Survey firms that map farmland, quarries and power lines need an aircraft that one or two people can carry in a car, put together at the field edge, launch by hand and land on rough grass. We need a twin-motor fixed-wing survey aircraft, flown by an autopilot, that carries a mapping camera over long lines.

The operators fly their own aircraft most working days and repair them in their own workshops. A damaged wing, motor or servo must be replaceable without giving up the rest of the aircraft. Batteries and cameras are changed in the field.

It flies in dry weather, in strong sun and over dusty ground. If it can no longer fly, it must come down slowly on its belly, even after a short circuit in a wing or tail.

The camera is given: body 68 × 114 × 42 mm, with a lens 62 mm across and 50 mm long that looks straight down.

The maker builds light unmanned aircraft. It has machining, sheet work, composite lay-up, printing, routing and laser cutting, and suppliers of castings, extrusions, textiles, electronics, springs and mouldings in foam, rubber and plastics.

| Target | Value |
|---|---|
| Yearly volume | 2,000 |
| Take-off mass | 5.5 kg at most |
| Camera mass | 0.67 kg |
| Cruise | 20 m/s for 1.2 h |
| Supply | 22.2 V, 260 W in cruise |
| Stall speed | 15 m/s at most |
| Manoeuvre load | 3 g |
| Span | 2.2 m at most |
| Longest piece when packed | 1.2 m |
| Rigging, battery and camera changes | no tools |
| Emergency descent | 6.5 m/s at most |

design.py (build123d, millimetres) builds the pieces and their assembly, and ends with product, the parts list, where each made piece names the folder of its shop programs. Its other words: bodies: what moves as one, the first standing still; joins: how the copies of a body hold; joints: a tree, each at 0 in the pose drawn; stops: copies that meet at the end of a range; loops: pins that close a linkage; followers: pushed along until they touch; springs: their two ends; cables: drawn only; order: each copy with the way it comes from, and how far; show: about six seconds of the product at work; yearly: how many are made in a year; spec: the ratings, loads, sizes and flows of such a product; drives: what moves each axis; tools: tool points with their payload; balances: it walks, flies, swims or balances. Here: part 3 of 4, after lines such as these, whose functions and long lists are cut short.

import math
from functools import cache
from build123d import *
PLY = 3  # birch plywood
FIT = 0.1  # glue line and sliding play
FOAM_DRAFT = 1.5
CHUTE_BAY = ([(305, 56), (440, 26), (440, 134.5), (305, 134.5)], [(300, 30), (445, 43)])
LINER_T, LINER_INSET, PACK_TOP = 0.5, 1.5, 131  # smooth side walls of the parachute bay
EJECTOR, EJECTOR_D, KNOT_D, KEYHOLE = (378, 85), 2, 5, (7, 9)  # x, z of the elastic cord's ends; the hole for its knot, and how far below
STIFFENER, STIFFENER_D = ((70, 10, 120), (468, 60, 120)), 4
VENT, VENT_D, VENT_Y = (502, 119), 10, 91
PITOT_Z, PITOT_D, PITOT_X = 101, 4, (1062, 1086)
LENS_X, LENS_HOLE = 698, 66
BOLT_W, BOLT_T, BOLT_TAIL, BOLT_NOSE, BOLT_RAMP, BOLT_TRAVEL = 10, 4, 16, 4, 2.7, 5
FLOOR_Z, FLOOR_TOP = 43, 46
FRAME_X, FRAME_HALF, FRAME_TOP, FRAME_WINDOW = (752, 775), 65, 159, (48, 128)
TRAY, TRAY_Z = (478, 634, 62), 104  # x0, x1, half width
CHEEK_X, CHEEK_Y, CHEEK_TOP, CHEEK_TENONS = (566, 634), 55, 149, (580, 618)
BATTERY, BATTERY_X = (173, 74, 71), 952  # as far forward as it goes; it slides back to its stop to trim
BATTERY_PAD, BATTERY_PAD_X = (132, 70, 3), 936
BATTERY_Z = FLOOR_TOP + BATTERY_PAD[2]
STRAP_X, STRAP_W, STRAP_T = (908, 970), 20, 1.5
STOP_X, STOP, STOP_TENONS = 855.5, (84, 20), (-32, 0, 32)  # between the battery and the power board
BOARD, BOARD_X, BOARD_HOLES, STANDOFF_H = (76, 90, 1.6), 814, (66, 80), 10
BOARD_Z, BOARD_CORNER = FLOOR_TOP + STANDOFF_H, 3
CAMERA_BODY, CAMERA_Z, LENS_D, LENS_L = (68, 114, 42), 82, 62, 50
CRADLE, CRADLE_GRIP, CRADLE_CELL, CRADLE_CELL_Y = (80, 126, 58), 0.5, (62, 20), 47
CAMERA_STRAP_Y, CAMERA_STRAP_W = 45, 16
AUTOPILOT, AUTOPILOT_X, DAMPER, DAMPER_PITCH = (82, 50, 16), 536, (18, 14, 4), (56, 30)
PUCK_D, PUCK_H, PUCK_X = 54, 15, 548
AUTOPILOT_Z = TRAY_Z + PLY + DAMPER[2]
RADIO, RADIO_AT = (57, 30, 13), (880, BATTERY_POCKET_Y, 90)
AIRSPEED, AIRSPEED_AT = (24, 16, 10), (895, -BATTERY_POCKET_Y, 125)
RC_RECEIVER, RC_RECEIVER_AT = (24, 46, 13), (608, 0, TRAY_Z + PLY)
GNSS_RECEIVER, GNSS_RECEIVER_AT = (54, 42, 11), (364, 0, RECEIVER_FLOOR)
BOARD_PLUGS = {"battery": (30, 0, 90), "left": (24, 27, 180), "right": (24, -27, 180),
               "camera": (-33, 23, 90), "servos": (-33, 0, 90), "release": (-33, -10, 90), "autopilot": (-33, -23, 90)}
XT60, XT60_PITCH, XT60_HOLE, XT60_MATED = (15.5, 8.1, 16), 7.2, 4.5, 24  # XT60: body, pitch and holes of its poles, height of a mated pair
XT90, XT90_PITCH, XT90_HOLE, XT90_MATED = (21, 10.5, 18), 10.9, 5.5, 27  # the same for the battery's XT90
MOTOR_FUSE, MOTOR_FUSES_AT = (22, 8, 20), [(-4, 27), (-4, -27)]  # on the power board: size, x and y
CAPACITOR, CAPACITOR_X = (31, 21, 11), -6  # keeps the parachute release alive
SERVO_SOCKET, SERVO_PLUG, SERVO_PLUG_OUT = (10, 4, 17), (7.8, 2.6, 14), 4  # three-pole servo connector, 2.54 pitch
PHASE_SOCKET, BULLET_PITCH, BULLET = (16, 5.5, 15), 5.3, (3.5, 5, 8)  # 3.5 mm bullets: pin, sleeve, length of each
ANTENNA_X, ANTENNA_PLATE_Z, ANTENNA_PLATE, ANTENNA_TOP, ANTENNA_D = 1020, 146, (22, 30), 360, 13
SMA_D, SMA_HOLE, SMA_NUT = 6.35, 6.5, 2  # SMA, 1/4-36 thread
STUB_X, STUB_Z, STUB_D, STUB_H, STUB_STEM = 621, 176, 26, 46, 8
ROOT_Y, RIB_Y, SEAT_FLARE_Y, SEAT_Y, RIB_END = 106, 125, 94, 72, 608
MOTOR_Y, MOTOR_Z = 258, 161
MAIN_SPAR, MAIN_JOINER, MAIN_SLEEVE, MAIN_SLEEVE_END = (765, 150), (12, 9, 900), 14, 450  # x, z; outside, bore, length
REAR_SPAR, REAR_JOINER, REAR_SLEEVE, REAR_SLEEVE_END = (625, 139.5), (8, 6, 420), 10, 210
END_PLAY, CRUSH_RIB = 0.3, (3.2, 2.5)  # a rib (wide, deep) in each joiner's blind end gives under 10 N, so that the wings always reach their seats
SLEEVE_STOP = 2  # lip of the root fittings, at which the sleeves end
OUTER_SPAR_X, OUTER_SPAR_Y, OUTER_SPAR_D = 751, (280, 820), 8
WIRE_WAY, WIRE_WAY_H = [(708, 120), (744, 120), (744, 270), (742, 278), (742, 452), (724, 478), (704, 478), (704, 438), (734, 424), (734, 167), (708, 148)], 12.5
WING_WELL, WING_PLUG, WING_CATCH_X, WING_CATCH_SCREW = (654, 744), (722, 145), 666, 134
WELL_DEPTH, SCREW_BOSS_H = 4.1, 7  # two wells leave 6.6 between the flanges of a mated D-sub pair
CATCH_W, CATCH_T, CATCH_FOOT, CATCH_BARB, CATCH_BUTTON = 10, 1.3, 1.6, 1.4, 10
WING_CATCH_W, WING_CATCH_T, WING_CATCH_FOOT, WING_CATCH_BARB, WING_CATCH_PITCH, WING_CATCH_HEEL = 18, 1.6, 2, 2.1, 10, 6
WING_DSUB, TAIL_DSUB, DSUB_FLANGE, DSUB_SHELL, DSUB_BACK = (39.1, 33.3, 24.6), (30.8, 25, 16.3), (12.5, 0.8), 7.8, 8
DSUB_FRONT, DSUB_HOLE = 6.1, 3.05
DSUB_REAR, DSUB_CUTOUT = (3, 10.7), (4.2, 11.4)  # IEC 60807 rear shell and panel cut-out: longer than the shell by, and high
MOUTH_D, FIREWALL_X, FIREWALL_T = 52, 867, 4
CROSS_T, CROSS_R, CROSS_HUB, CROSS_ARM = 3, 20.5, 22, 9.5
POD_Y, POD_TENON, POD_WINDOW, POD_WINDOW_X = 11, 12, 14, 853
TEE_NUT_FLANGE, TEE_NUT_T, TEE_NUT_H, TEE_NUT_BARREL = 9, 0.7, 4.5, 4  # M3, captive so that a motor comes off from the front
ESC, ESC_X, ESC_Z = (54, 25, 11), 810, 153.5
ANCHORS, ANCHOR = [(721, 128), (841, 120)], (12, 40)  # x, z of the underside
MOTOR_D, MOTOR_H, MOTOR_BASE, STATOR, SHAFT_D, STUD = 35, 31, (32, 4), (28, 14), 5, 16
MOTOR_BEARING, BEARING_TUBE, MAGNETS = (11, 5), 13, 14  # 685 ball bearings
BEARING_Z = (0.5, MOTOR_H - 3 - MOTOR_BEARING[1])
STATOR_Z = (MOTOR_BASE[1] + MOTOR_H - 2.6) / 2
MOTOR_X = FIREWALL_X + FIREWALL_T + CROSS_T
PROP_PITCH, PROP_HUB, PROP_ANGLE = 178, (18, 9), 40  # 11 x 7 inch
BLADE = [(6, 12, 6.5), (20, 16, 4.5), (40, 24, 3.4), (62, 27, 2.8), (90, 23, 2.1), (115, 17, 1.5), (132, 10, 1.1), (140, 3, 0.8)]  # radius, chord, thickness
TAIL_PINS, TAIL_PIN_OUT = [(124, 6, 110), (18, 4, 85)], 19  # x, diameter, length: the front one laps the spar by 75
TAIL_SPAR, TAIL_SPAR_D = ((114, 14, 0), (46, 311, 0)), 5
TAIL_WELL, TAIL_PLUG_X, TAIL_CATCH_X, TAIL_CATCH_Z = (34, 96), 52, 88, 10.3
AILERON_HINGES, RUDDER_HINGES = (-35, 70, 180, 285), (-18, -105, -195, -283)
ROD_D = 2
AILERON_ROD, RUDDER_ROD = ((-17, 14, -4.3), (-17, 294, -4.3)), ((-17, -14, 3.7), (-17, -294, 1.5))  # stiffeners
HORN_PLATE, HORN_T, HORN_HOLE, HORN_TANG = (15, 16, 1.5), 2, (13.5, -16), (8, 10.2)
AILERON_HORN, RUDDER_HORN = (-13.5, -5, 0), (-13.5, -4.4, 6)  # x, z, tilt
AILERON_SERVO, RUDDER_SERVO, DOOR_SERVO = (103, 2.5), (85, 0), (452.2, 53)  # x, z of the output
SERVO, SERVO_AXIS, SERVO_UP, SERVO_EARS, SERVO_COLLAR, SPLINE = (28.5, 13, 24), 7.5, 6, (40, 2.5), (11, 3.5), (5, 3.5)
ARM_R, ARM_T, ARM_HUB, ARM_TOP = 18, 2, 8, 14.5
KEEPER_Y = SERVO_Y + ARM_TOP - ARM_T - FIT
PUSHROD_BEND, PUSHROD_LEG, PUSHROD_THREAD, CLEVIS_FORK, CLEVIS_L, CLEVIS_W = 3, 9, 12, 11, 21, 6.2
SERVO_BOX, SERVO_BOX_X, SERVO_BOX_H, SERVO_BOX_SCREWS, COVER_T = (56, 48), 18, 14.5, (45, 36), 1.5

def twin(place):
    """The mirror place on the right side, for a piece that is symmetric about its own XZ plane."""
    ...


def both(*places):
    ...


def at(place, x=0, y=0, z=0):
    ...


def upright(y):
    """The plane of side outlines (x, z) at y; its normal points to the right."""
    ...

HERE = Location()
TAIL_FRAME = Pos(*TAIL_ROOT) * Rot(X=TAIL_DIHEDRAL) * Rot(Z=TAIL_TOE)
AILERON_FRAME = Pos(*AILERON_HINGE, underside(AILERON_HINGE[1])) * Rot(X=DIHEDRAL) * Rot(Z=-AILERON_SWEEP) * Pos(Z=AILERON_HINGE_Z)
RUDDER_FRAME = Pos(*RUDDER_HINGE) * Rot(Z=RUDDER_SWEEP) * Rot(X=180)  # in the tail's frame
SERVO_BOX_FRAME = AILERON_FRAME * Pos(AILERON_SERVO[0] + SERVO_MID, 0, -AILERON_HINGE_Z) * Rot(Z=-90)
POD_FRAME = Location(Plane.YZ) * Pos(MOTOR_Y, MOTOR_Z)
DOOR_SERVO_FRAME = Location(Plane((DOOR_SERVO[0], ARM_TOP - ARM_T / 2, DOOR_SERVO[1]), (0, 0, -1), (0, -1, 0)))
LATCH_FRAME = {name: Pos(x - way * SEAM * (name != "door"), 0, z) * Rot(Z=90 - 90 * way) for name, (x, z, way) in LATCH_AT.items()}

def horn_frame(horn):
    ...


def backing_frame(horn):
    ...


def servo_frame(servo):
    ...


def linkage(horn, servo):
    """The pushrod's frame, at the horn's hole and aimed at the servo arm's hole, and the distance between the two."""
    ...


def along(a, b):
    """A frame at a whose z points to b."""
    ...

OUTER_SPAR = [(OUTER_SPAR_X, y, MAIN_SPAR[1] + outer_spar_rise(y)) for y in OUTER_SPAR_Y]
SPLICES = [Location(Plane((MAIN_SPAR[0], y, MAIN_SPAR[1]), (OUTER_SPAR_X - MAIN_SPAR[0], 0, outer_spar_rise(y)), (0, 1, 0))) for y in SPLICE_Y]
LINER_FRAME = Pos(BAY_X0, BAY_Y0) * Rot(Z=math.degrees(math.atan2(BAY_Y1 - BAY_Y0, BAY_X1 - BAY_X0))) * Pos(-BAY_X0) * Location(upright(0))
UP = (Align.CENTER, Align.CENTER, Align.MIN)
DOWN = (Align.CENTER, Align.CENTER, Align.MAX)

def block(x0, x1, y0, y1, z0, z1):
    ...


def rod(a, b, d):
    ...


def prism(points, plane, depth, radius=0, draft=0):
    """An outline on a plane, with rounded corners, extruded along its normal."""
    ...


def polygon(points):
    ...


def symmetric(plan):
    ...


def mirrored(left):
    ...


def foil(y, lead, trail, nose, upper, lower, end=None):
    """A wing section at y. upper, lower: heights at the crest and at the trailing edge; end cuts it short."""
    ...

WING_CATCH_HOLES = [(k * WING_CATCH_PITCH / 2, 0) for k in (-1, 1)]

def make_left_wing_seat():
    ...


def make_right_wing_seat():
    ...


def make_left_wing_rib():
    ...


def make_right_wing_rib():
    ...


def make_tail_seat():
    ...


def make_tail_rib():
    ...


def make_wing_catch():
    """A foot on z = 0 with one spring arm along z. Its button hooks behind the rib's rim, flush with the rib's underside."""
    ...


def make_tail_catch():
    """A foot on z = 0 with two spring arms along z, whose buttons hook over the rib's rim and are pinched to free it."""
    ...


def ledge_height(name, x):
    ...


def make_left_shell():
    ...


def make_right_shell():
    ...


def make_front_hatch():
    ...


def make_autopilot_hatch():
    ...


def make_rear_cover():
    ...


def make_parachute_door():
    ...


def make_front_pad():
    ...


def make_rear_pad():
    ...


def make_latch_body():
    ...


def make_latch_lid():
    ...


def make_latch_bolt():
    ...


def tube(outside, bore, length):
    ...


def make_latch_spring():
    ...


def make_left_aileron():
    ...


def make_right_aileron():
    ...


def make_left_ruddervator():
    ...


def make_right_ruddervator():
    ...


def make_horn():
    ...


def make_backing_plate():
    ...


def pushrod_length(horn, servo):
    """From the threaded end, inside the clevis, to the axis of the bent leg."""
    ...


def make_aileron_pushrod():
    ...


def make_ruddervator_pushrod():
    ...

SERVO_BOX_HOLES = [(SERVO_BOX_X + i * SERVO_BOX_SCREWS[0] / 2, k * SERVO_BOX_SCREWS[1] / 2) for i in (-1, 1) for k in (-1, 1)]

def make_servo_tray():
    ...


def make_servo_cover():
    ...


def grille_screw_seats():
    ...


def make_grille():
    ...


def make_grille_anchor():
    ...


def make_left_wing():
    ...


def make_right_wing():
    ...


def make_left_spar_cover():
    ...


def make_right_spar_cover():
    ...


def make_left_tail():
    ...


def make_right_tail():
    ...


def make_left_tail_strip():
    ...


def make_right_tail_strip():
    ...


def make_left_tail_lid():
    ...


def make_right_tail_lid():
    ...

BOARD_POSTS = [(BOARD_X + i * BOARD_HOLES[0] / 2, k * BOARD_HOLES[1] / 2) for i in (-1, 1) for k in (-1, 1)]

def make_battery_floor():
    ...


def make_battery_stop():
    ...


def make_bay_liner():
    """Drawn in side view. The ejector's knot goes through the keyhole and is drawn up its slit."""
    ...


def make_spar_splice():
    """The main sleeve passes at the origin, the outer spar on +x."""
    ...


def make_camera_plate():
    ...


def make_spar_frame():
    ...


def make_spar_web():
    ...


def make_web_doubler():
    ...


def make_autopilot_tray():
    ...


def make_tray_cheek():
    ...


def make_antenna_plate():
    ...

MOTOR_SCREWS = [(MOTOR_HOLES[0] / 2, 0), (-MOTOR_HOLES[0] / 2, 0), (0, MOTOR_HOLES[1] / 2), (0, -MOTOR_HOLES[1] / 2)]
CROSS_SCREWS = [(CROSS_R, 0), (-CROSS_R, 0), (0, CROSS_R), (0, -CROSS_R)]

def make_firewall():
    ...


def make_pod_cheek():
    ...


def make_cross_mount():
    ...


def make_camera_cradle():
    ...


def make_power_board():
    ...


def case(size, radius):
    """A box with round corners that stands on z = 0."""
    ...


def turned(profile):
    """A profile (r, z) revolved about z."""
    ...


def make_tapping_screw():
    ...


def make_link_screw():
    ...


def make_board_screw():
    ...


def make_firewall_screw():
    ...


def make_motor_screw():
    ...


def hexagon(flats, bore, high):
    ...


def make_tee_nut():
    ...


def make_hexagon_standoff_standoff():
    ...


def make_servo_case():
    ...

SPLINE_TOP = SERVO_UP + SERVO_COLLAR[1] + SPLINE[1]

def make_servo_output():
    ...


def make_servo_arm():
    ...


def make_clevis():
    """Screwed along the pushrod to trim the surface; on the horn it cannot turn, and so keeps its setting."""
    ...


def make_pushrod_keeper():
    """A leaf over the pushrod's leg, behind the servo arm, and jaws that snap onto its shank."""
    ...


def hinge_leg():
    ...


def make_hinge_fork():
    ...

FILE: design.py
def make_hinge_tongue():
    with BuildPart() as tongue:
        add([Rot(Z=180) * hinge_leg(), block(-1.7, 0, -0.45, 0.45, -0.8, 0.8), rod((0, -0.45, 0), (0, 0.45, 0), 2.4)])
        add(rod((0, -1, 0), (0, 1, 0), 0.88), mode=Mode.SUBTRACT)
    return tongue.part


def make_motor_base():
    with BuildPart() as base:
        with BuildSketch():
            Circle(MOTOR_BASE[0] / 2)
            with PolarLocations(MOTOR_BASE[0] / 2, 4, 45):
                Circle(6, mode=Mode.SUBTRACT)
            with Locations(*MOTOR_SCREWS):
                Circle(1.5, mode=Mode.SUBTRACT)
        extrude(amount=MOTOR_BASE[1])
        Cylinder(BEARING_TUBE / 2, MOTOR_H - 3, align=UP)
        Hole(MOTOR_BEARING[0] / 2 - 1)
        with Locations((0, 0, 0), (0, 0, BEARING_Z[1])):
            Cylinder(MOTOR_BEARING[0] / 2, MOTOR_BEARING[1] + BEARING_Z[0], align=UP, mode=Mode.SUBTRACT)
    return base.part


def make_motor_bearing():
    """Both rings, with a shield on each side."""
    inner, outer, wide = SHAFT_D / 2 + 0.02, MOTOR_BEARING[0] / 2, MOTOR_BEARING[1]
    face = [(inner, 0), (inner + 0.9, 0), (inner + 0.9, 0.3), (outer - 0.8, 0.3), (outer - 0.8, 0), (outer, 0)]
    return turned([*face, *((r, wide - z) for r, z in reversed(face))])


def make_motor_windings():
    with BuildPart() as stator:
        with Locations((0, 0, STATOR_Z)):
            Cylinder(STATOR[0] / 2, STATOR[1])
            Cylinder(STATOR[0] / 2 - 1, STATOR[1] + 8)
            Cylinder(BEARING_TUBE / 2, MOTOR_H, mode=Mode.SUBTRACT)
            with PolarLocations(STATOR[0] * 0.42, 12):
                Box(STATOR[0] * 0.3, 1.1, MOTOR_H, mode=Mode.SUBTRACT)
    return stator.part


def make_motor_bell():
    low, bore, r = MOTOR_BASE[1] + 0.5, MOTOR_D / 2 - 1.3, SHAFT_D / 2
    with BuildPart() as bell:
        add(turned([(0, 0.5), (r, 0.5), (r, MOTOR_H - 2.5), (bore, MOTOR_H - 2.5), (bore, low), (MOTOR_D / 2, low), (MOTOR_D / 2, MOTOR_H - 2),
                    (MOTOR_D / 2 - 1, MOTOR_H - 1), (7, MOTOR_H - 1), (7, MOTOR_H), (r, MOTOR_H), (r, MOTOR_H + STUD - 0.5), (r - 0.5, MOTOR_H + STUD), (0, MOTOR_H + STUD)]))
        with BuildSketch(Plane.XY.offset(MOTOR_H)):
            with PolarLocations(10.8, 6):
                RectangleRounded(6, 6.5, 1.2)
        extrude(amount=-3, mode=Mode.SUBTRACT)
        with Locations((0, 0, STATOR_Z)):
            with PolarLocations(STATOR[0] / 2 + 0.25, MAGNETS):
                Box(2, 5, STATOR[1], align=(Align.MIN, Align.CENTER, Align.CENTER))
    return bell.part


@cache
def make_left_propeller():
    """Right-handed: it pulls along +z when it turns about +z. The nut clamps its hub on the motor's drive face, whose knurl is not drawn"""
    hub_d, hub_h = PROP_HUB
    sections = []
    for r, chord, thick in BLADE:
        pitch = min(math.degrees(math.atan(PROP_PITCH / (2 * math.pi * r))), 1.8 * r - 8, 35)
        place = Pos(r, 0, hub_h / 2) * Rot(X=pitch) * Rot(Z=90)
        sections.append(place * foil(0, 0.45 * chord, -0.55 * chord, -0.15 * thick, (0.55 * thick, -0.2 * thick), (-0.45 * thick, -0.35 * thick)))
    with BuildPart() as propeller:
        with PolarLocations(0, 2):
            add(Solid.make_loft(sections))
        Cylinder(hub_d / 2, hub_h, align=UP)
        Hole(SHAFT_D / 2 + 0.03)
    return propeller.part


def make_right_propeller():
    return mirrored(make_left_propeller())


def make_spinner_nut():
    with BuildPart() as nut:
        with BuildSketch(Plane.XZ):
            with BuildLine():
                Polyline((0, 13), (0, 8.5), (SHAFT_D / 2, 8.5), (SHAFT_D / 2, 0), (6.5, 0), (6.5, 2))
                RadiusArc((6.5, 2), (0, 13), -14)
            make_face()
        revolve(axis=Axis.Z)
        add(rod((-8, 0, 10), (8, 0, 10), 1.8), mode=Mode.SUBTRACT)  # for a tommy bar
    return nut.part


def make_speed_controller():
    with BuildPart() as esc:
        add(case(ESC, 2))
        with BuildSketch(Plane.XY.offset(ESC[2])):  # heat sink
            with GridLocations(0, 3.2, 1, 6):
                Rectangle(34, 1.6)
        extrude(amount=-2, mode=Mode.SUBTRACT)
    return esc.part


def dsub(shell, plug):
    """A D-sub connector whose flange lies on z = 0 and which mates toward +z."""
    flange, pitch, length = shell
    power = [(k * 7, 0) for k in (-1, 1)] if shell == WING_DSUB else []
    signal = [((i - (n - 1) / 2) * 2.77, y) for n, y in zip((3, 2) if power else (5, 4), (-1.42, 1.42)) for i in range(n)]
    reach = DSUB_FLANGE[1] + DSUB_FRONT
    with BuildPart() as connector:
        with BuildSketch():
            RectangleRounded(flange, DSUB_FLANGE[0], 1)
            with GridLocations(pitch, 0, 2, 1):
                Circle(DSUB_HOLE / 2, mode=Mode.SUBTRACT)
        extrude(amount=DSUB_FLANGE[1])
        for grow, mode in ((0.6, Mode.ADD), (FIT, Mode.SUBTRACT)) if plug else ((0, Mode.ADD),):
            with BuildSketch(Plane.XY.offset(DSUB_FLANGE[1])) as d_shape:
                Trapezoid(length + 0.8 + 2 * grow, DSUB_SHELL + 2 * grow, 80)
                fillet(d_shape.vertices(), 2 + grow)
            extrude(amount=reach - DSUB_FLANGE[1], mode=mode)
        with BuildSketch(Plane.XY.offset(DSUB_FLANGE[1] if plug else reach)):
            with Locations(*signal):
                Circle(0.5 if plug else 0.52)
            if power:
                with Locations(*power):
                    Circle(1.8 if plug else 1.82)
        extrude(amount=4.5 if plug else -5, mode=Mode.ADD if plug else Mode.SUBTRACT)
        with BuildSketch():  # insulator and solder cups
            RectangleRounded(length + DSUB_REAR[0], DSUB_REAR[1], 2)
        extrude(amount=-DSUB_BACK / 2)
        with BuildSketch():
            RectangleRounded(length - 3, DSUB_SHELL - 2, 2)
        extrude(amount=-DSUB_BACK)
    return connector.part


def make_wing_socket():
    return dsub(WING_DSUB, False)


def make_wing_plug():
    return dsub(WING_DSUB, True)


def make_tail_socket():
    return dsub(TAIL_DSUB, False)


def make_tail_plug():
    return dsub(TAIL_DSUB, True)


def xt_outline(body, inset):
    """Keyed by two cut corners at the minus pole."""
    x, y = body[0] / 2 - inset, body[1] / 2 - inset
    return symmetric([(-x, y - 2.5), (2.7 - x, y), (x, y)])


def xt_socket(body, pitch, hole):
    with BuildPart() as socket:
        add(prism(xt_outline(body, 0), Plane.XY, body[2], 0.8))
        add(prism(xt_outline(body, 0.8), Plane.XY.offset(body[2] / 2), body[2], 0.4), mode=Mode.SUBTRACT)
        with GridLocations(pitch, 0, 2, 1):
            Cylinder((hole - 1) / 2, body[2] - 1, align=UP)
            Cylinder(hole / 2 - FIT, BOARD[2] + 1.5, align=DOWN)
    return socket.part


def xt_plug(body, pitch, hole, mated):
    with BuildPart() as plug:
        add(prism(xt_outline(body, 0), Plane.XY.offset(body[2]), mated - body[2], 0.8))
        add(prism(xt_outline(body, 0.85), Plane.XY.offset(body[2]), 0.3 - body[2] / 2, 0.4))
        with GridLocations(pitch, 0, 2, 1):
            Cylinder((hole - 1) / 2 - 0.01, body[2], align=UP, mode=Mode.SUBTRACT)
    return plug.part


def make_power_socket():
    return xt_socket(XT60, XT60_PITCH, XT60_HOLE)


def make_power_plug():
    return xt_plug(XT60, XT60_PITCH, XT60_HOLE, XT60_MATED)


def make_battery_socket():
    return xt_socket(XT90, XT90_PITCH, XT90_HOLE)


def make_battery_plug():
    return xt_plug(XT90, XT90_PITCH, XT90_HOLE, XT90_MATED)


def make_lead_socket():
    """An XT60 with solder cups, on a lead."""
    with BuildPart() as socket:
        add(make_power_socket())
        add(block(-XT60[0], XT60[0], -XT60[1], XT60[1], -5, 0), mode=Mode.SUBTRACT)
    return socket.part


def servo_plug_outline(grow):
    """Keyed by two cut corners."""
    x, y = SERVO_PLUG[0] / 2 + grow, SERVO_PLUG[1] / 2 + grow
    return [(-x, -y), (x, -y), (x, y - 0.7), (x - 0.7, y), (0.7 - x, y), (-x, y - 0.7)]


def make_servo_socket():
    """Its mouth lies at z = 0 and looks along +z."""
    with BuildPart() as socket:
        Box(*SERVO_SOCKET, align=DOWN)
        add(prism(servo_plug_outline(-0.01), Plane.XY, SERVO_PLUG_OUT - SERVO_PLUG[2]), mode=Mode.SUBTRACT)
    return socket.part


def make_servo_plug():
    return prism(servo_plug_outline(0), Plane.XY.offset(SERVO_PLUG_OUT), -SERVO_PLUG[2])


def make_phase_socket():
    with BuildPart() as socket:
        with BuildSketch():
            RectangleRounded(*PHASE_SOCKET[:2], 1)
        extrude(amount=-PHASE_SOCKET[2])
        with GridLocations(BULLET_PITCH, 0, 3, 1):
            Hole(BULLET[0] / 2 - 0.01, BULLET[2])
    return socket.part


def make_phase_plug():
    pin, sleeve, length = BULLET
    return turned([(0, -length), (pin / 2 - 0.5, -length), (pin / 2, 0.5 - length), (pin / 2, 0), (sleeve / 2, 0), (sleeve / 2, length), (0, length)])


SLEEVE_Y = ROOT_Y + SLEEVE_STOP
# Bought tubes and rods: outside, bore, length
TUBES = {
    "Main joiner": MAIN_JOINER,
    "Rear joiner": REAR_JOINER,
    "Centre main sleeve": (MAIN_SLEEVE, MAIN_JOINER[0] + FIT, 2 * (ROOT_Y - SLEEVE_STOP)),
    "Centre rear sleeve": (REAR_SLEEVE, REAR_JOINER[0] + FIT, 2 * (ROOT_Y - SLEEVE_STOP)),
    "Wing main sleeve": (MAIN_SLEEVE, MAIN_JOINER[0] + FIT, MAIN_SLEEVE_END - SLEEVE_Y),
    "Wing rear sleeve": (REAR_SLEEVE, REAR_JOINER[0] + FIT, REAR_SLEEVE_END - SLEEVE_Y),
    "Outer spar": (OUTER_SPAR_D, 6, round(math.dist(*OUTER_SPAR))),
    "Tail spar": (TAIL_SPAR_D, 4, round(math.dist(*TAIL_SPAR))),
    "Front tail pin": (TAIL_PINS[0][1], 3, TAIL_PINS[0][2]),
    "Rear tail pin": (TAIL_PINS[1][1], 0, TAIL_PINS[1][2]),
    "Cone stiffener": (STIFFENER_D, 3, round(math.dist(*STIFFENER))),
}


def make_battery():
    with BuildPart() as battery:
        Box(*BATTERY, align=UP)
        fillet(battery.edges(), 3)
    return battery.part


def make_battery_strap():
    """Round the battery and under the floor."""
    high = BATTERY_Z + BATTERY[2] - FLOOR_Z
    with BuildPart() as strap:
        with BuildSketch(Plane.YZ):
            with Locations((0, high / 2)):
                RectangleRounded(BATTERY[1] + 2 * STRAP_T, high + 2 * STRAP_T, 0.4 + STRAP_T)
                RectangleRounded(BATTERY[1], high, 0.4, mode=Mode.SUBTRACT)
        extrude(amount=STRAP_W / 2, both=True)
    return strap.part


def make_camera_strap():
    """Over the camera's back, down the cradle and under the plate."""
    foot, body, top = CRADLE[0] / 2, CAMERA_BODY[0] / 2, CAMERA_Z + CAMERA_BODY[2] - FLOOR_Z
    side = [(foot, 0), (foot, PLY + CRADLE[2]), (body, top)]
    inside = polygon([*side, *((-x, z) for x, z in reversed(side))])
    with BuildPart() as strap:
        with BuildSketch(Plane.XZ):
            add(inside)
            offset(amount=STRAP_T)
            add(inside, mode=Mode.SUBTRACT)
        extrude(amount=CAMERA_STRAP_W / 2, both=True)
    return strap.part


def make_camera():
    length, _, height = CAMERA_BODY
    r = LENS_D / 2
    with BuildPart() as camera:
        add(case(CAMERA_BODY, 7))
        add(prism([(length / 2 - 1, -20), (length / 2 + 13, -12), (length / 2 + 13, 12), (length / 2 - 1, 20)], Plane.XY.offset(2), height - 3, 2))  # viewfinder
        add(turned([(0, -LENS_L + 2), (r - 9, -LENS_L + 3), (r - 5, -LENS_L), (r - 1, -LENS_L), (r, -LENS_L + 1), (r, -22), (r - 1, -21), (r - 1, -16), (r, -15), (r, 0), (0, 0)]))
        with Locations((-3, -8, height)):  # screen
            Box(48, 72, 1.6, mode=Mode.SUBTRACT)
        with Locations((-12, 42, height)):  # sunk control wheel
            Cylinder(10, 3, mode=Mode.SUBTRACT)
            Cylinder(9, 3, align=DOWN)
    return camera.part


def make_autopilot():
    with BuildPart() as autopilot:
        add(case(AUTOPILOT, 6))
        with Locations((-AUTOPILOT[0] / 2, 0, AUTOPILOT[2] / 2)):  # servo rail
            Box(6, 38, 8, mode=Mode.SUBTRACT)
        with Locations((-25, 0, AUTOPILOT[2])):  # keyed sockets
            with GridLocations(8, 13, 2, 3):
                Box(4, 10, 4, mode=Mode.SUBTRACT)
    return autopilot.part


def make_damper():
    return case(DAMPER, 2)


def make_compass_puck():
    with BuildPart() as puck:
        Cylinder(PUCK_D / 2, PUCK_H, align=UP)
        fillet(puck.edges().sort_by(Axis.Z)[-1], 5)
    return puck.part


def make_pitot_tube():
    return tube(PITOT_D, 1.5, PITOT_X[1] - PITOT_X[0])


def make_arming_switch():
    return turned([(0, -22), (VENT_D / 2, -22), (VENT_D / 2, 0), (3.5, 0), (3.5, 1.2), (3, 1.7), (0, 1.7)])


SMA_TOP = PLY + SMA_NUT + 6


def make_antenna_socket():
    with BuildPart() as socket:
        with BuildSketch():
            RegularPolygon(4, 6, major_radius=False)
        extrude(amount=-3)
        Cylinder(SMA_D / 2, SMA_TOP, align=UP)
        Cylinder(2, 12, align=DOWN)
    return socket.part


def make_antenna_nut():
    return hexagon(8, SMA_D, SMA_NUT)


def make_nose_antenna():
    r, top = ANTENNA_D / 2, ANTENNA_TOP - ANTENNA_PLATE_Z - PLY - SMA_NUT
    return turned([(0, 7), (SMA_D / 2, 7), (SMA_D / 2, 0), (r, 0), (r, 42), (r - 1, 44), (r - 0.5, 50), (r - 1, 105), (2.9, 165), (2.6, top - 1.5), (1.5, top), (0, top)])


def make_stub_antenna():
    r = STUB_D / 2
    return turned([(0, -24), (STUB_STEM / 2, -24), (STUB_STEM / 2, 0), (r, 0), (r, STUB_H - 2), (r - 2, STUB_H), (0, STUB_H)])


EJECTOR_END = at(LINER_FRAME, *EJECTOR)

def make_ejector_cord():
    """Stretched over the pack to twice its length, it throws pack and door out with about 10 N."""
    x, y, z = EJECTOR_END
    leg, top = y - LINER_T - EJECTOR_D / 2 - 0.3, PACK_TOP + EJECTOR_D / 2
    with BuildPart() as cord:
        with BuildLine(Plane.YZ.offset(x)):
            FilletPolyline((y + KNOT_D / 2, z), (leg, z), (leg, top), (-leg, top), (-leg, z), (-y - KNOT_D / 2, z), radius=EJECTOR_D * 0.6)
        with BuildSketch(Plane((x, y + KNOT_D / 2, z), z_dir=(0, -1, 0))):
            Circle(EJECTOR_D / 2)
        sweep()
        with Locations(*[(x, k * (y + KNOT_D / 2 - 0.2), z) for k in (-1, 1)]):
            Sphere(KNOT_D / 2)
    return cord.part


def make_parachute():
    """The canopy in its sleeve, packed to the bay. The door is tied to the pilot chute, and draws it out as it falls away."""
    outline, plan = CHUTE_BAY
    rear, front = outline[0][0] + END_PLAY, outline[1][0] - END_PLAY
    x, y, z = EJECTOR_END
    with BuildPart() as pack:
        add(prism([(rear, ledge_height("door", rear)), (front, ledge_height("door", front)), (front, PACK_TOP), (rear, PACK_TOP)], Plane.XZ, -50, 8, FOAM_DRAFT))
        mirror(about=Plane.XZ)
        add(prism(symmetric([(u, v - LINER_T - END_PLAY) for u, v in plan]), Plane.XY, 200), mode=Mode.INTERSECT)
        add([block(x - EJECTOR_D, x + EJECTOR_D, k * (y - LINER_T - EJECTOR_D - 0.5), k * y, z - EJECTOR_D, PACK_TOP + 1) for k in (-1, 1)], mode=Mode.SUBTRACT)
    return pack.part


# ---- Places that several copies share
SIDES = ("left", "right")
SURFACES = ("left aileron", "right aileron", "left ruddervator", "right ruddervator")
TAIL_HINGE = TAIL_FRAME * RUDDER_FRAME
# hinge frame, horn, servo, stations of the hinges, stiffener
DRIVEN = [(AILERON_FRAME, AILERON_HORN, AILERON_SERVO, AILERON_HINGES, AILERON_ROD), (TAIL_HINGE, RUDDER_HORN, RUDDER_SERVO, RUDDER_HINGES, RUDDER_ROD)]
HINGE_AXES = both(AILERON_FRAME, TAIL_HINGE)
SERVOS = [*both(*(frame * servo_frame(servo) for frame, _, servo, *_ in DRIVEN)), DOOR_SERVO_FRAME]
ARMS = [*both(*(frame * servo_frame(servo) * Rot(Z=90) for frame, _, servo, *_ in DRIVEN)), DOOR_SERVO_FRAME]
LINKS = [(frame * linkage(horn, servo)[0], linkage(horn, servo)[1]) for frame, horn, servo, *_ in DRIVEN]
CLEVISES = both(*(link for link, _ in LINKS))
ROD_ENDS = [link * Pos(length) for link, length in LINKS]
HINGES = [place for frame, _, _, stations, _ in DRIVEN for side in (lambda p: p, twin) for place in (side(frame * Pos(Y=y)) for y in stations)]
OUTWARD = Rot(X=-90)  # z along +y
WING_SOCKETS = both(Pos(WING_PLUG[0], ROOT_Y - WELL_DEPTH, WING_PLUG[1]) * OUTWARD)
TAIL_SOCKETS = both(TAIL_FRAME * Pos(TAIL_PLUG_X, -WELL_DEPTH) * OUTWARD)
MATED = Pos(Z=2 * WELL_DEPTH) * Rot(Y=180)
WING_CATCH = Pos(WING_CATCH_X, ROOT_Y - WELL_DEPTH, WING_CATCH_SCREW) * OUTWARD * Rot(Z=180)
WING_CATCHES = [WING_CATCH, twin(WING_CATCH) * Rot(Z=180)]
TAIL_CATCHES = both(TAIL_FRAME * Pos(TAIL_CATCH_X, -WELL_DEPTH) * OUTWARD)
TAIL_FITTINGS = [TAIL_FRAME, twin(TAIL_FRAME) * Rot(X=180)]
MOTORS = both(POD_FRAME * Pos(Z=MOTOR_X))
PROPELLERS = both(POD_FRAME * Pos(Z=MOTOR_X + MOTOR_H) * Rot(Z=90 + PROP_ANGLE))
ESC_PLACE = Pos(ESC_X, MOTOR_Y - POD_Y, ESC_Z) * OUTWARD
LATCHES = list(LATCH_FRAME.values())
BOARD_TOP = BOARD_Z + BOARD[2]
ON_BOARD = {name: Pos(BOARD_X + x, y, BOARD_TOP) * Rot(Z=turn) for name, (x, y, turn) in BOARD_PLUGS.items()}
POWER_PLUGS = [ON_BOARD[name] for name in SIDES]
# Connectors in the leads, each behind a cover that comes off
CHEEK_FACE = MOTOR_Y + POD_Y
SUPPLY_PLUGS = [Location(Plane((792, side * (CHEEK_FACE - XT60[1] / 2), 152), (0, 0, 1), (1, 0, 0))) for side in (1, -1)]
PHASE_PLUGS = both(Location(Plane((802, MOTOR_Y - POD_Y + PHASE_SOCKET[0] / 2, ESC_Z - ESC[1] / 2 - PHASE_SOCKET[1] / 2), (0, 1, 0), (1, 0, 0))))
SERVO_PLUGS = [*both(SERVO_BOX_FRAME * Location(Plane((SERVO_BOX_X + SERVO_BOX[0] / 2 - 1, 0, WIRE_WAY_H - SERVO_SOCKET[1] / 2), (0, 1, 0), (-1, 0, 0))),
                     SERVOS[2] * Location(Plane((-26.5, SERVO[1] / 2 + FIT - SERVO_SOCKET[1] / 2, 13), (1, 0, 0), (0, 0, -1)))),
               Pos(TRAY[0] + 7, 0, TRAY_Z + PLY + SERVO_SOCKET[1] / 2) * OUTWARD,
               *both(Location(Plane((814, CHEEK_FACE - SERVO_SOCKET[1] / 2, 166), (0, 0, 1), (1, 0, 0))))]  # four surfaces, release, two throttles


def standing(y):
    """For a plate drawn in side view, with its left face at y."""
    return Location(upright(y))


def each(places, own):
    return [place * own for place in places]


if __name__ == "__main__":
    carbon = {name: tube(*size) for name, size in TUBES.items()}
    glass_rod = tube(ROD_D, 0, round(math.dist(*AILERON_ROD)))
    tapping, link_screw, board_screw = make_tapping_screw(), make_link_screw(), make_board_screw()
    assembly = Compound(children=[
        HERE * make_left_shell(),  # Left shell-1
        HERE * make_right_shell(),  # Right shell-1
        HERE * make_front_hatch(),  # Front hatch-1
        HERE * make_autopilot_hatch(),  # Autopilot hatch-1
        HERE * make_rear_cover(),  # Rear cover-1
        HERE * make_parachute_door(),  # Parachute door-1
        HERE * make_front_pad(),  # Front pad-1
        HERE * make_rear_pad(),  # Rear pad-1
        *each(LATCHES, make_latch_body()),  # Latch body
        *each(LATCHES, make_latch_lid()),  # Latch lid
        *each(LATCHES, make_latch_bolt()),  # Latch bolt
        *each(each(LATCHES, Pos(-BOLT_TAIL) * Rot(Y=-90)), make_latch_spring()),  # Latch spring
        Pos(Z=FLOOR_Z) * make_battery_floor(),  # Battery floor-1
        Pos(Z=FLOOR_TOP) * Location(Plane.YZ.offset(STOP_X)) * make_battery_stop(),  # Battery stop-1
        *each([LINER_FRAME, twin(LINER_FRAME * Pos(Z=LINER_T)) * Rot(X=180)], make_bay_liner()),  # Bay liner
        Pos(Z=FLOOR_Z) * make_camera_plate(),  # Camera plate-1
        Pos(LENS_X, 0, FLOOR_TOP) * make_camera_cradle(),  # Camera cradle-1
        *each([Location(Plane.YZ.offset(x)) for x in FRAME_X], make_spar_frame()),  # Spar frame
        *each([standing(FRAME_HALF), standing(PLY - FRAME_HALF)], make_spar_web()),  # Spar web
        *each([standing(FRAME_HALF - PLY), standing(2 * PLY - FRAME_HALF)], make_web_doubler()),  # Web doubler
        Pos(Z=TRAY_Z) * make_autopilot_tray(),  # Autopilot tray-1
        *each([standing(CHEEK_Y + PLY), standing(-CHEEK_Y)], make_tray_cheek()),  # Tray cheek
        Pos(ANTENNA_X, 0, ANTENNA_PLATE_Z) * make_antenna_plate(),  # Antenna plate-1
        Pos(MAIN_SPAR[0], SLEEVE_STOP - ROOT_Y, MAIN_SPAR[1]) * OUTWARD * carbon["Centre main sleeve"],  # Centre main sleeve-1
        Pos(REAR_SPAR[0], SLEEVE_STOP - ROOT_Y, REAR_SPAR[1]) * OUTWARD * carbon["Centre rear sleeve"],  # Centre rear sleeve-1
        Pos(MAIN_SPAR[0], -MAIN_JOINER[2] / 2, MAIN_SPAR[1]) * OUTWARD * carbon["Main joiner"],  # Main joiner-1
        Pos(REAR_SPAR[0], -REAR_JOINER[2] / 2, REAR_SPAR[1]) * OUTWARD * carbon["Rear joiner"],  # Rear joiner-1
        *each(both(along(*STIFFENER)), carbon["Cone stiffener"]),  # Cone stiffener
        HERE * make_left_wing_seat(),  # Left wing seat-1
        HERE * make_right_wing_seat(),  # Right wing seat-1
        *each(TAIL_FITTINGS, make_tail_seat()),  # Tail seat
        *each(WING_CATCHES, make_wing_catch()),  # Wing catch
        *each(TAIL_CATCHES, make_tail_catch()),  # Tail catch
        *each([*(catch * Pos(x, y, WING_CATCH_FOOT) for catch in WING_CATCHES for x, y in WING_CATCH_HOLES), *each(TAIL_CATCHES, Pos(Z=CATCH_FOOT))], tapping),  # Catch screw
        *each(WING_SOCKETS, make_wing_socket()),  # Wing socket
        *each(each(WING_SOCKETS, MATED), make_wing_plug()),  # Wing plug
        *each(TAIL_SOCKETS, make_tail_socket()),  # Tail socket
        *each(each(TAIL_SOCKETS, MATED), make_tail_plug()),  # Tail plug
        *[socket * half * Pos(k * shell[1] / 2, 0, DSUB_FLANGE[1]) * tapping for half in (HERE, MATED)
          for sockets, shell in ((WING_SOCKETS, WING_DSUB), (TAIL_SOCKETS, TAIL_DSUB)) for socket in sockets for k in (-1, 1)],  # Connector screw
        HERE * make_left_wing(),  # Left wing-1
        HERE * make_right_wing(),  # Right wing-1
        HERE * make_left_spar_cover(),  # Left spar cover-1
        HERE * make_right_spar_cover(),  # Right spar cover-1
        HERE * make_left_wing_rib(),  # Left wing rib-1
        HERE * make_right_wing_rib(),  # Right wing rib-1
        *each(both(Pos(MAIN_SPAR[0], SLEEVE_Y, MAIN_SPAR[1]) * OUTWARD), carbon["Wing main sleeve"]),  # Wing main sleeve
        *each(both(Pos(REAR_SPAR[0], SLEEVE_Y, REAR_SPAR[1]) * OUTWARD), carbon["Wing rear sleeve"]),  # Wing rear sleeve
        *each(both(along(*OUTER_SPAR)), carbon["Outer spar"]),  # Outer spar
        *each(each(both(*SPLICES), Pos(Z=-PLY / 2)), make_spar_splice()),  # Spar splice
        *each(both(POD_FRAME * Pos(Z=FIREWALL_X)), make_firewall()),  # Firewall
        *each([standing(side * MOTOR_Y + y) for side in (1, -1) for y in sorted((-POD_Y, POD_Y + PLY), reverse=side < 0)], make_pod_cheek()),  # Pod cheek
        *each(each(MOTORS, Pos(Z=-CROSS_T)), make_cross_mount()),  # Cross mount
        *each([motor * Pos(x, y, -CROSS_T) * Rot(X=180) for motor in MOTORS for x, y in MOTOR_SCREWS], make_motor_screw()),  # Motor screw, thread lock
        *each([motor * Pos(x, y) for motor in MOTORS for x, y in CROSS_SCREWS], make_firewall_screw()),  # Firewall screw, thread lock
        *each([motor * Pos(x, y, -CROSS_T - FIREWALL_T) * Rot(X=180) for motor in MOTORS for x, y in CROSS_SCREWS], make_tee_nut()),  # Tee nut
        *each(MOTORS, make_motor_base()),  # Motor base
        *each([motor * Pos(Z=z) for motor in MOTORS for z in BEARING_Z], make_motor_bearing()),  # Motor bearing
        *each(MOTORS, make_motor_windings()),  # Motor windings
        *each(MOTORS, make_motor_bell()),  # Motor bell
        PROPELLERS[0] * make_left_propeller(),  # Left propeller-1
        PROPELLERS[1] * make_right_propeller(),  # Right propeller-1
        *each(each(PROPELLERS, Pos(Z=PROP_HUB[1])), make_spinner_nut()),  # Spinner nut
        *each(both(ESC_PLACE), make_speed_controller()),  # Speed controller
        *each(both(Pos(Y=MOTOR_Y)), make_grille()),  # Grille
        *each([Pos(x, side * MOTOR_Y, z) for side in (1, -1) for x, z in ANCHORS], make_grille_anchor()),  # Grille anchor
        *[Pos(x, side * MOTOR_Y, z) * Rot(X=180) * tapping for side in (1, -1) for x, _, z in grille_screw_seats()],  # Grille screw
        *each(both(SERVO_BOX_FRAME), make_servo_tray()),  # Servo tray
        *each(both(SERVO_BOX_FRAME), make_servo_cover()),  # Servo cover
        *[box * Pos(x, y) * Rot(X=180) * tapping for box in both(SERVO_BOX_FRAME) for x, y in SERVO_BOX_HOLES],  # Cover screw
        HERE * make_left_aileron(),  # Left aileron-1
        HERE * make_right_aileron(),  # Right aileron-1
        TAIL_FRAME * make_left_tail(),  # Left tail-1
        twin(TAIL_FRAME) * make_right_tail(),  # Right tail-1
        TAIL_FRAME * make_left_tail_strip(),  # Left tail strip-1
        twin(TAIL_FRAME) * make_right_tail_strip(),  # Right tail strip-1
        TAIL_FRAME * make_left_tail_lid(),  # Left tail lid-1
        twin(TAIL_FRAME) * make_right_tail_lid(),  # Right tail lid-1
        TAIL_FRAME * make_left_ruddervator(),  # Left ruddervator-1
        twin(TAIL_FRAME) * make_right_ruddervator(),  # Right ruddervator-1
        *each(TAIL_FITTINGS, make_tail_rib()),  # Tail rib
        *each(both(TAIL_FRAME * along(*TAIL_SPAR)), carbon["Tail spar"]),  # Tail spar
        *each(both(TAIL_FRAME * Pos(TAIL_PINS[0][0], -TAIL_PIN_OUT) * OUTWARD), carbon["Front tail pin"]),  # Front tail pin
        *each(both(TAIL_FRAME * Pos(TAIL_PINS[1][0], -TAIL_PIN_OUT) * OUTWARD), carbon["Rear tail pin"]),  # Rear tail pin
        *each(both(*(frame * along(*stiffener) for frame, *_, stiffener in DRIVEN)), glass_rod),  # Surface stiffener
        *each(HINGES, make_hinge_fork()),  # Hinge fork
        *each(HINGES, make_hinge_tongue()),  # Hinge tongue
        *each(both(*(frame * horn_frame(horn) for frame, horn, *_ in DRIVEN)), make_horn()),  # Horn
        *each(both(*(frame * backing_frame(horn) for frame, horn, *_ in DRIVEN)), make_backing_plate()),  # Backing plate
        *each(CLEVISES, make_clevis()),  # Clevis
        *each(each(CLEVISES, Pos(Y=CLEVIS_W / 2) * OUTWARD), link_screw),  # Clevis screw
        *each([ROD_ENDS[0], twin(ROD_ENDS[0]) * Rot(X=180)], make_aileron_pushrod()),  # Aileron pushrod
        *each([ROD_ENDS[1], twin(ROD_ENDS[1]) * Rot(X=180)], make_ruddervator_pushrod()),  # Ruddervator pushrod
        *each(both(*each(ROD_ENDS, Pos(Y=KEEPER_Y) * Rot(X=90))), make_pushrod_keeper()),  # Pushrod keeper
        *each(SERVOS, make_servo_case()),  # Servo case
        *each(SERVOS, make_servo_output()),  # Servo output
        *each(ARMS, make_servo_arm()),  # Servo arm
        *each(each(ARMS, Pos(Z=ARM_TOP)), link_screw),  # Arm screw
        Pos(BOARD_X, 0, BOARD_Z) * make_power_board(),  # Power board-1
        ON_BOARD["battery"] * make_battery_socket(),  # Battery socket-1
        ON_BOARD["battery"] * make_battery_plug(),  # Battery plug-1
        *each([Pos(BOARD_X + x, y, BOARD_TOP) for x, y in MOTOR_FUSES_AT], case(MOTOR_FUSE, 1)),  # Motor fuse
        Pos(BOARD_X + CAPACITOR_X, 0, BOARD_TOP) * case(CAPACITOR, 5),  # Release capacitor-1
        *each(POWER_PLUGS, make_power_socket()),  # Power socket
        *each(POWER_PLUGS + SUPPLY_PLUGS, make_power_plug()),  # Power plug
        *each(SUPPLY_PLUGS, make_lead_socket()),  # Lead socket
        *each(PHASE_PLUGS, make_phase_socket()),  # Phase socket
        *each([socket * Pos(k * BULLET_PITCH) for socket in PHASE_PLUGS for k in (-1, 0, 1)], make_phase_plug()),  # Phase plug
        *each(SERVO_PLUGS, make_servo_socket()),  # Servo socket
        *each(SERVO_PLUGS, make_servo_plug()),  # Servo plug
        *each([Pos(x, y, FLOOR_TOP) for x, y in BOARD_POSTS], make_hexagon_standoff_standoff()),  # Standoff
        *[Pos(x, y, z) * Rot(X=turn) * board_screw for z, turn in ((FLOOR_Z, 180), (BOARD_TOP, 0)) for x, y in BOARD_POSTS],  # Board screw
        Pos(BATTERY_PAD_X, 0, FLOOR_TOP) * case(BATTERY_PAD, 1),  # Battery pad-1
        Pos(BATTERY_X, 0, BATTERY_Z) * make_battery(),  # Battery-1
        *each([Pos(x, 0, FLOOR_Z) for x in STRAP_X], make_battery_strap()),  # Battery strap
        Pos(LENS_X, 0, CAMERA_Z) * make_camera(),  # Camera-1
        *each([Pos(LENS_X, k * CAMERA_STRAP_Y, FLOOR_Z) for k in (1, -1)], make_camera_strap()),  # Camera strap
        *each([Pos(AUTOPILOT_X + i * DAMPER_PITCH[0] / 2, k * DAMPER_PITCH[1] / 2, TRAY_Z + PLY) for i in (-1, 1) for k in (-1, 1)], make_damper()),  # Damper
        Pos(AUTOPILOT_X, 0, AUTOPILOT_Z) * make_autopilot(),  # Autopilot-1
        Pos(PUCK_X, 0, AUTOPILOT_Z + AUTOPILOT[2]) * make_compass_puck(),  # Compass puck-1
        Pos(*RADIO_AT) * Rot(X=90) * case(RADIO, 2),  # Telemetry radio-1
        Pos(*AIRSPEED_AT) * OUTWARD * case(AIRSPEED, 2),  # Airspeed sensor-1
        Pos(*RC_RECEIVER_AT) * case(RC_RECEIVER, 2),  # Control receiver-1
        Pos(*GNSS_RECEIVER_AT) * case(GNSS_RECEIVER, 3),  # Positioning receiver-1
        Pos(PITOT_X[0], 0, PITOT_Z) * Rot(Y=90) * make_pitot_tube(),  # Pitot tube-1
        Pos(VENT[0], -VENT_Y, VENT[1]) * Rot(X=90) * make_arming_switch(),  # Arming switch-1
        Pos(ANTENNA_X, 0, ANTENNA_PLATE_Z) * make_antenna_socket(),  # Antenna socket-1
        Pos(ANTENNA_X, 0, ANTENNA_PLATE_Z + PLY) * make_antenna_nut(),  # Antenna nut-1
        Pos(ANTENNA_X, 0, ANTENNA_PLATE_Z + PLY + SMA_NUT) * make_nose_antenna(),  # Nose antenna-1
        Pos(STUB_X, 0, STUB_Z) * make_stub_antenna(),  # Stub antenna-1
        HERE * make_parachute(),  # Parachute-1
        HERE * make_ejector_cord(),  # Ejector cord-1
    ])


# ---- The product
WHITE, BLACK = "#dedede plastic", "#141414 plastic"
FORWARD, AFT, LEFT, RIGHT, ABOVE, BELOW = (1, 0, 0), (-1, 0, 0), (0, 1, 0), (0, -1, 0), (0, 0, 1), (0, 0, -1)


def copies(name, *numbers):
    return [f"{name}-{n}" for n in numbers]


def lot(name, index, count):
    """The index-th run of count copies."""
    return copies(name, *range(index * count + 1, (index + 1) * count + 1))


def made(material, finish, *names, **more):
    return {name: {"folder": name.lower().replace(" ", "_"), "material": material, "finish": finish, **more} for name in names}


def bought(name, material, finish, grams, **more):
    return {"bought": name, "material": material, "finish": finish, "grams": grams, **more}


def thread(male, d, pitch, start, end):
    return {"male": male, "d": d, "pitch": pitch, "from": list(start), "to": list(end)}


def handed(*names):
    return [f"{side} {name}" for name in names for side in ("Left", "Right")]


SERVO_NAME = "hobby servo 17 g, digital, metal gears, with potentiometer, 0.32 N m at 5.5 V"
MOTOR_NAME = "brushless outrunner motor 2814, 560 KV, 22.2 V 30 A, shaft 5"
HINGE_NAME = "nylon hinge point 3 x 22 with steel pin"
ROD_THREAD = {name: thread(True, ROD_D, 0.4, (-pushrod_length(horn, servo), 0, 0), (PUSHROD_THREAD - pushrod_length(horn, servo), 0, 0))
              for name, horn, servo in (("Aileron pushrod", AILERON_HORN, AILERON_SERVO), ("Ruddervator pushrod", RUDDER_HORN, RUDDER_SERVO))}

pieces = {
    **made("foam", WHITE, *handed("shell", "wing", "spar cover", "aileron", "tail", "tail strip", "tail lid", "ruddervator"),
           "Front hatch", "Autopilot hatch", "Rear cover", "Parachute door"),
    **made("foam", BLACK, "Front pad", "Rear pad", "Camera cradle"),  # EVA foam
    **made("ASA", BLACK, *handed("wing seat", "wing rib"), "Tail seat", "Tail rib", "Grille", "Grille anchor", "Servo tray", "Servo cover", "Latch body", "Latch lid"),
    **made("acetal (POM)", BLACK, "Wing catch", "Tail catch", flexible=True),
    **made("acetal (POM)", BLACK, "Latch bolt"),
    **made("PA6-GF30", BLACK, "Horn", "Backing plate"),
    **made("plywood", "plywood", "Battery floor", "Camera plate", "Spar frame", "Spar web", "Autopilot tray", "Tray cheek", "Antenna plate", "Firewall", "Pod cheek",
           "Battery stop", "Spar splice", "Web doubler"),
    **made("PET", "white plastic", "Bay liner"),
    **made("aluminium 6061-T6", "black anodised", "Cross mount"),
    **made("stainless steel 304", "stainless steel", "Latch spring"),
    **{name: made("stainless steel 304", "stainless steel", name, threads=[end])[name] for name, end in ROD_THREAD.items()},
    **made("FR4", "green plastic", "Power board"),
    **{name: bought(f"carbon fibre {'tube' if bore else 'rod'} {d} x {f'{bore} x ' if bore else ''}{length}", "carbon fibre", "#1c1c1e plastic",
                    round(math.pi / 4 * (d * d - bore * bore) * length * 1.55e-3, 1)) for name, (d, bore, length) in TUBES.items()},
    "Surface stiffener": bought("glass fibre rod 2 x 280", "glass fibre", WHITE, 1.7),
    **dict.fromkeys(("Catch screw", "Connector screw", "Grille screw", "Cover screw"), {"bought": "TAPPING 2.2x6.5", "finish": "stainless steel"}),
    **dict.fromkeys(("Clevis screw", "Arm screw"), {"bought": "ISO7045 M2x6", "finish": "stainless steel"}),
    "Board screw": {"bought": "ISO7380 M3x6", "finish": "stainless steel"},
    "Firewall screw, thread lock": {"bought": "ISO7380 M3x8", "finish": "stainless steel"},
    "Motor screw, thread lock": {"bought": "ISO10642 M3x6", "finish": "stainless steel"},
    "Tee nut": bought("tee nut M3 x 4.5, four prongs, steel", "mild steel", "zinc steel", 0.5, threads=[thread(False, 3, 0.5, (0, 0, TEE_NUT_T - TEE_NUT_H), (0, 0, TEE_NUT_T))]),
    "Standoff": bought("hexagon standoff M3 x 10, female-female, 5.5 across flats, brass", "brass", "brass", 1.76,
                       threads=[thread(False, 3, 0.5, (0, 0, z), (0, 0, STANDOFF_H / 2)) for z in (0, STANDOFF_H)]),
    "Motor base": bought(MOTOR_NAME, "aluminium 7075", "black anodised", 13, threads=[thread(False, 3, 0.5, (x, y, 0), (x, y, MOTOR_BASE[1])) for x, y in MOTOR_SCREWS]),
    "Motor bearing": bought(MOTOR_NAME, "bearing steel", "steel", 1.9),
    "Motor windings": bought(MOTOR_NAME, "copper on silicon steel", "copper", 48),
    "Motor bell": bought(MOTOR_NAME, "aluminium and steel", "black anodised", 48, threads=[thread(True, SHAFT_D, 0.8, (0, 0, MOTOR_H), (0, 0, MOTOR_H + STUD))]),
    "Left propeller": bought("propeller 11 x 7, right hand", "glass-filled nylon", BLACK, 23),
    "Right propeller": bought("propeller 11 x 7, left hand", "glass-filled nylon", BLACK, 23),
    "Spinner nut": bought("propeller spinner nut M5, self-locking with nylon insert", "aluminium", "aluminium", 3, threads=[thread(False, SHAFT_D, 0.8, (0, 0, 0), (0, 0, 8.5))]),
    "Speed controller": bought("brushless speed controller 40 A, 6S, with brake", "circuit board in shrink sleeve", BLACK, 45),
    "Servo case": bought(SERVO_NAME, "glass-filled nylon", BLACK, 16),
    "Servo output": bought(SERVO_NAME, "brass", "brass", 1, threads=[thread(False, 2, 0.4, (0, 0, SPLINE_TOP), (0, 0, SPLINE_TOP - 5.8))]),
    "Servo arm": bought("servo arm 18 mm, 25-tooth spline", "nylon", BLACK, 0.5),
    "Clevis": bought("nylon clevis M2 with screw pin", "nylon", BLACK, 0.5,
                     threads=[thread(False, 2, 0.4, (CLEVIS_L, 0, 0), (CLEVIS_FORK, 0, 0)), thread(False, 2, 0.4, (0, -HORN_T / 2 - FIT, 0), (0, -CLEVIS_W / 2, 0))]),
    "Pushrod keeper": bought("snap-on keeper clip for 2 mm wire with a square bend", "nylon", BLACK, 0.2, flexible=True),
    "Hinge fork": bought(HINGE_NAME, "nylon", WHITE, 0.1),
    "Hinge tongue": bought(HINGE_NAME, "nylon", WHITE, 0.1),
    "Wing socket": bought("D-sub 7W2 connector socket, 40 A power contacts", "plated steel and PBT", "nickel", 11),
    "Wing plug": bought("D-sub 7W2 connector plug, 40 A power contacts", "plated steel and PBT", "nickel", 10),
    "Tail socket": bought("D-sub 9 connector socket, gold contacts", "plated steel and PBT", "nickel", 5),
    "Tail plug": bought("D-sub 9 connector plug, gold contacts", "plated steel and PBT", "nickel", 5),
    "Power socket": bought("XT60 connector socket for boards, 60 A", "nylon and gold-plated brass", "#e8c21a plastic", 3.5),
    "Power plug": bought("XT60 connector plug, 60 A", "nylon and gold-plated brass", "#e8c21a plastic", 3.5),
    "Lead socket": bought("XT60 connector socket for leads, 60 A", "nylon and gold-plated brass", "#e8c21a plastic", 3.5),
    "Battery socket": bought("XT90 connector socket for boards, 90 A", "nylon and gold-plated brass", "#e8c21a plastic", 6),
    "Battery plug": bought("XT90 connector plug, 90 A", "nylon and gold-plated brass", "#e8c21a plastic", 6),
    "Motor fuse": bought("blade fuse 40 A, 32 V, in a holder for boards", "zinc and nylon", "#e2781e plastic", 4),
    "Release capacitor": bought("double-layer capacitor 5.4 V 5 F, two cells, for boards", "carbon and aluminium", BLACK, 7),
    "Phase socket": bought("three-pole connector socket for 3.5 mm bullets, 40 A", "nylon and gold-plated brass", BLACK, 3.5),
    "Phase plug": bought("bullet connector plug 3.5 mm, 40 A", "gold-plated brass", "gold", 0.7),
    "Servo socket": bought("servo connector socket, three poles, keyed, 3 A", "nylon and gold-plated brass", BLACK, 0.6),
    "Servo plug": bought("servo connector plug, three poles, keyed, 3 A", "nylon and gold-plated brass", BLACK, 0.4),
    "Battery": bought("lithium polymer battery 6S 22.2 V 16 Ah, with protection board, thermistor, balance lead and XT90 plug", "lithium polymer", "#1558c8 plastic", 2000),
    "Battery pad": bought("self-adhesive non-slip battery pad 132 x 70 x 3", "foam", "#303030 plastic", 4),
    "Battery strap": bought("hook-and-loop strap 20 x 350", "fabric", "black fabric", 6),
    "Camera strap": bought("hook-and-loop strap 16 x 370", "fabric", "black fabric", 5),
    "Camera": bought("mirrorless survey camera 36 MP with 35 mm lens, 8 V 5 W", "magnesium and glass", BLACK, 670),
    "Autopilot": bought("autopilot with gyros, accelerometers and barometer, 5 V 2.5 W", "circuit board in a plastic case", "#202022 plastic", 40),
    "Damper": bought("self-adhesive damping pad 18 x 14 x 4", "foam", "#303030 plastic", 0.4),
    "Compass puck": bought("satellite receiver and compass module, 5 V", "ABS", BLACK, 32),
    "Telemetry radio": bought("telemetry radio module 900 MHz 1 W, 5 V", "circuit board in shrink sleeve", "#303030 plastic", 18),
    "Airspeed sensor": bought("differential pressure airspeed sensor, 5 V", "circuit board in shrink sleeve", "#303030 plastic", 5),
    "Control receiver": bought("radio control receiver 2.4 GHz, 5 V", "ABS", BLACK, 14),
    "Positioning receiver": bought("precision positioning receiver module, 5 V", "aluminium", "black anodised", 35),
    "Pitot tube": bought("pitot tube 4 x 24", "aluminium", "aluminium", 1),
    "Arming switch": bought("arming push button switch with LED, 10 mm", "ABS", "white plastic", 3),
    "Antenna socket": bought("SMA bulkhead socket", "brass", "gold", 3, threads=[thread(True, SMA_D, 0.706, (0, 0, 0), (0, 0, SMA_TOP))]),
    "Antenna nut": bought("SMA nut 1/4-36", "brass", "gold", 0.4, threads=[thread(False, SMA_D, 0.706, (0, 0, 0), (0, 0, SMA_NUT))]),
    "Nose antenna": bought("rod antenna 900 MHz, SMA", "TPU over brass", BLACK, 20, threads=[thread(False, SMA_D, 0.706, (0, 0, 0), (0, 0, 7))]),
    "Stub antenna": bought("helical satellite antenna 26 x 46", "ABS", BLACK, 18),
    "Parachute": bought("parachute 2.4 m2 with pilot chute and riser, packed in its sleeve", "fabric", "#e2581e fabric", 300),
    "Ejector cord": bought("elastic cord 2 x 80 between two knots", "rubber", "black rubber", 0.6),
}

SHELLS = ("Left shell-1", "Right shell-1")
HATCH_COPIES = ("Front hatch-1", "Autopilot hatch-1", "Rear cover-1", "Parachute door-1")
BOLTS = [f"{name} bolt" for name in LATCH_FRAME]
PUSHRODS = [*copies("Aileron pushrod", 1, 2), *copies("Ruddervator pushrod", 1, 2)]
PANELS = [f"{name}-1" for name in handed("wing", "tail")]
FLAPS = [f"{name}-1" for name in handed("aileron", "ruddervator")]
SEATS = ["Left wing seat-1", "Right wing seat-1", "Tail seat-1", "Tail seat-2"]
RIBS = ["Left wing rib-1", "Right wing rib-1", "Tail rib-1", "Tail rib-2"]
CATCHES = [*copies("Wing catch", 1, 2), *copies("Tail catch", 1, 2)]
SERVO_BODIES = [*(f"{name} servo" for name in SURFACES), "parachute release"]

bodies = {"airframe": [SHELLS[0]]}
joints, loops, drives, stops, springs, followers = [], [], [], [], [], []
# Straps close by hook and loop (tie), plugs hold by their spring contacts and servo arms by their splines (press)
joins = [
    [*SHELLS, "glue"],
    *([copy, shell, "glue"] for shell in SHELLS for copy in (
        "Front pad-1", "Rear pad-1", "Battery floor-1", "Camera plate-1", "Autopilot tray-1", "Antenna plate-1",
        "Pitot tube-1", "Stub antenna-1", "Latch body-4", "Positioning receiver-1")),
    *([frame, other, "glue"] for frame in copies("Spar frame", 1, 2) for other in ("Battery floor-1", *copies("Spar web", 1, 2))),
    *([f"Latch lid-{n}", f"Latch body-{n}", "glue"] for n in range(1, 5)),
    *([f"Latch lid-{n + 1}", HATCH_COPIES[n], "glue"] for n in range(3)),
    *([damper, other, "glue"] for damper in lot("Damper", 0, 4) for other in ("Autopilot tray-1", "Autopilot-1")),
    *([strap, other, "tie"] for strap in copies("Battery strap", 1, 2) for other in ("Battery-1", "Battery floor-1")),
    *([strap, other, "tie"] for strap in copies("Camera strap", 1, 2) for other in ("Camera-1", "Camera plate-1")),
    *([f"Servo plug-{n}", f"Servo socket-{n}", "press"] for n in range(1, len(SERVO_PLUGS) + 1)),
    ["Battery stop-1", "Battery floor-1", "glue"], ["Servo socket-5", "Autopilot tray-1", "glue"],
    *(join for n in (1, 2) for join in ([f"Power socket-{n}", "Power board-1", "solder"], [f"Power plug-{n}", f"Power socket-{n}", "press"],
                                        [f"Motor fuse-{n}", "Power board-1", "solder"])),
    ["Battery socket-1", "Power board-1", "solder"], ["Battery plug-1", "Battery socket-1", "press"], ["Release capacitor-1", "Power board-1", "solder"],
    ["Battery pad-1", "Battery floor-1", "glue"], ["Camera cradle-1", "Camera plate-1", "glue"], ["Camera-1", "Camera cradle-1", "press"], ["Compass puck-1", "Autopilot-1", "glue"],
    ["Control receiver-1", "Autopilot tray-1", "glue"], ["Telemetry radio-1", SHELLS[0], "glue"], ["Airspeed sensor-1", SHELLS[1], "glue"],
    ["Arming switch-1", SHELLS[1], "glue"], ["Servo case-5", SHELLS[0], "glue"],
]
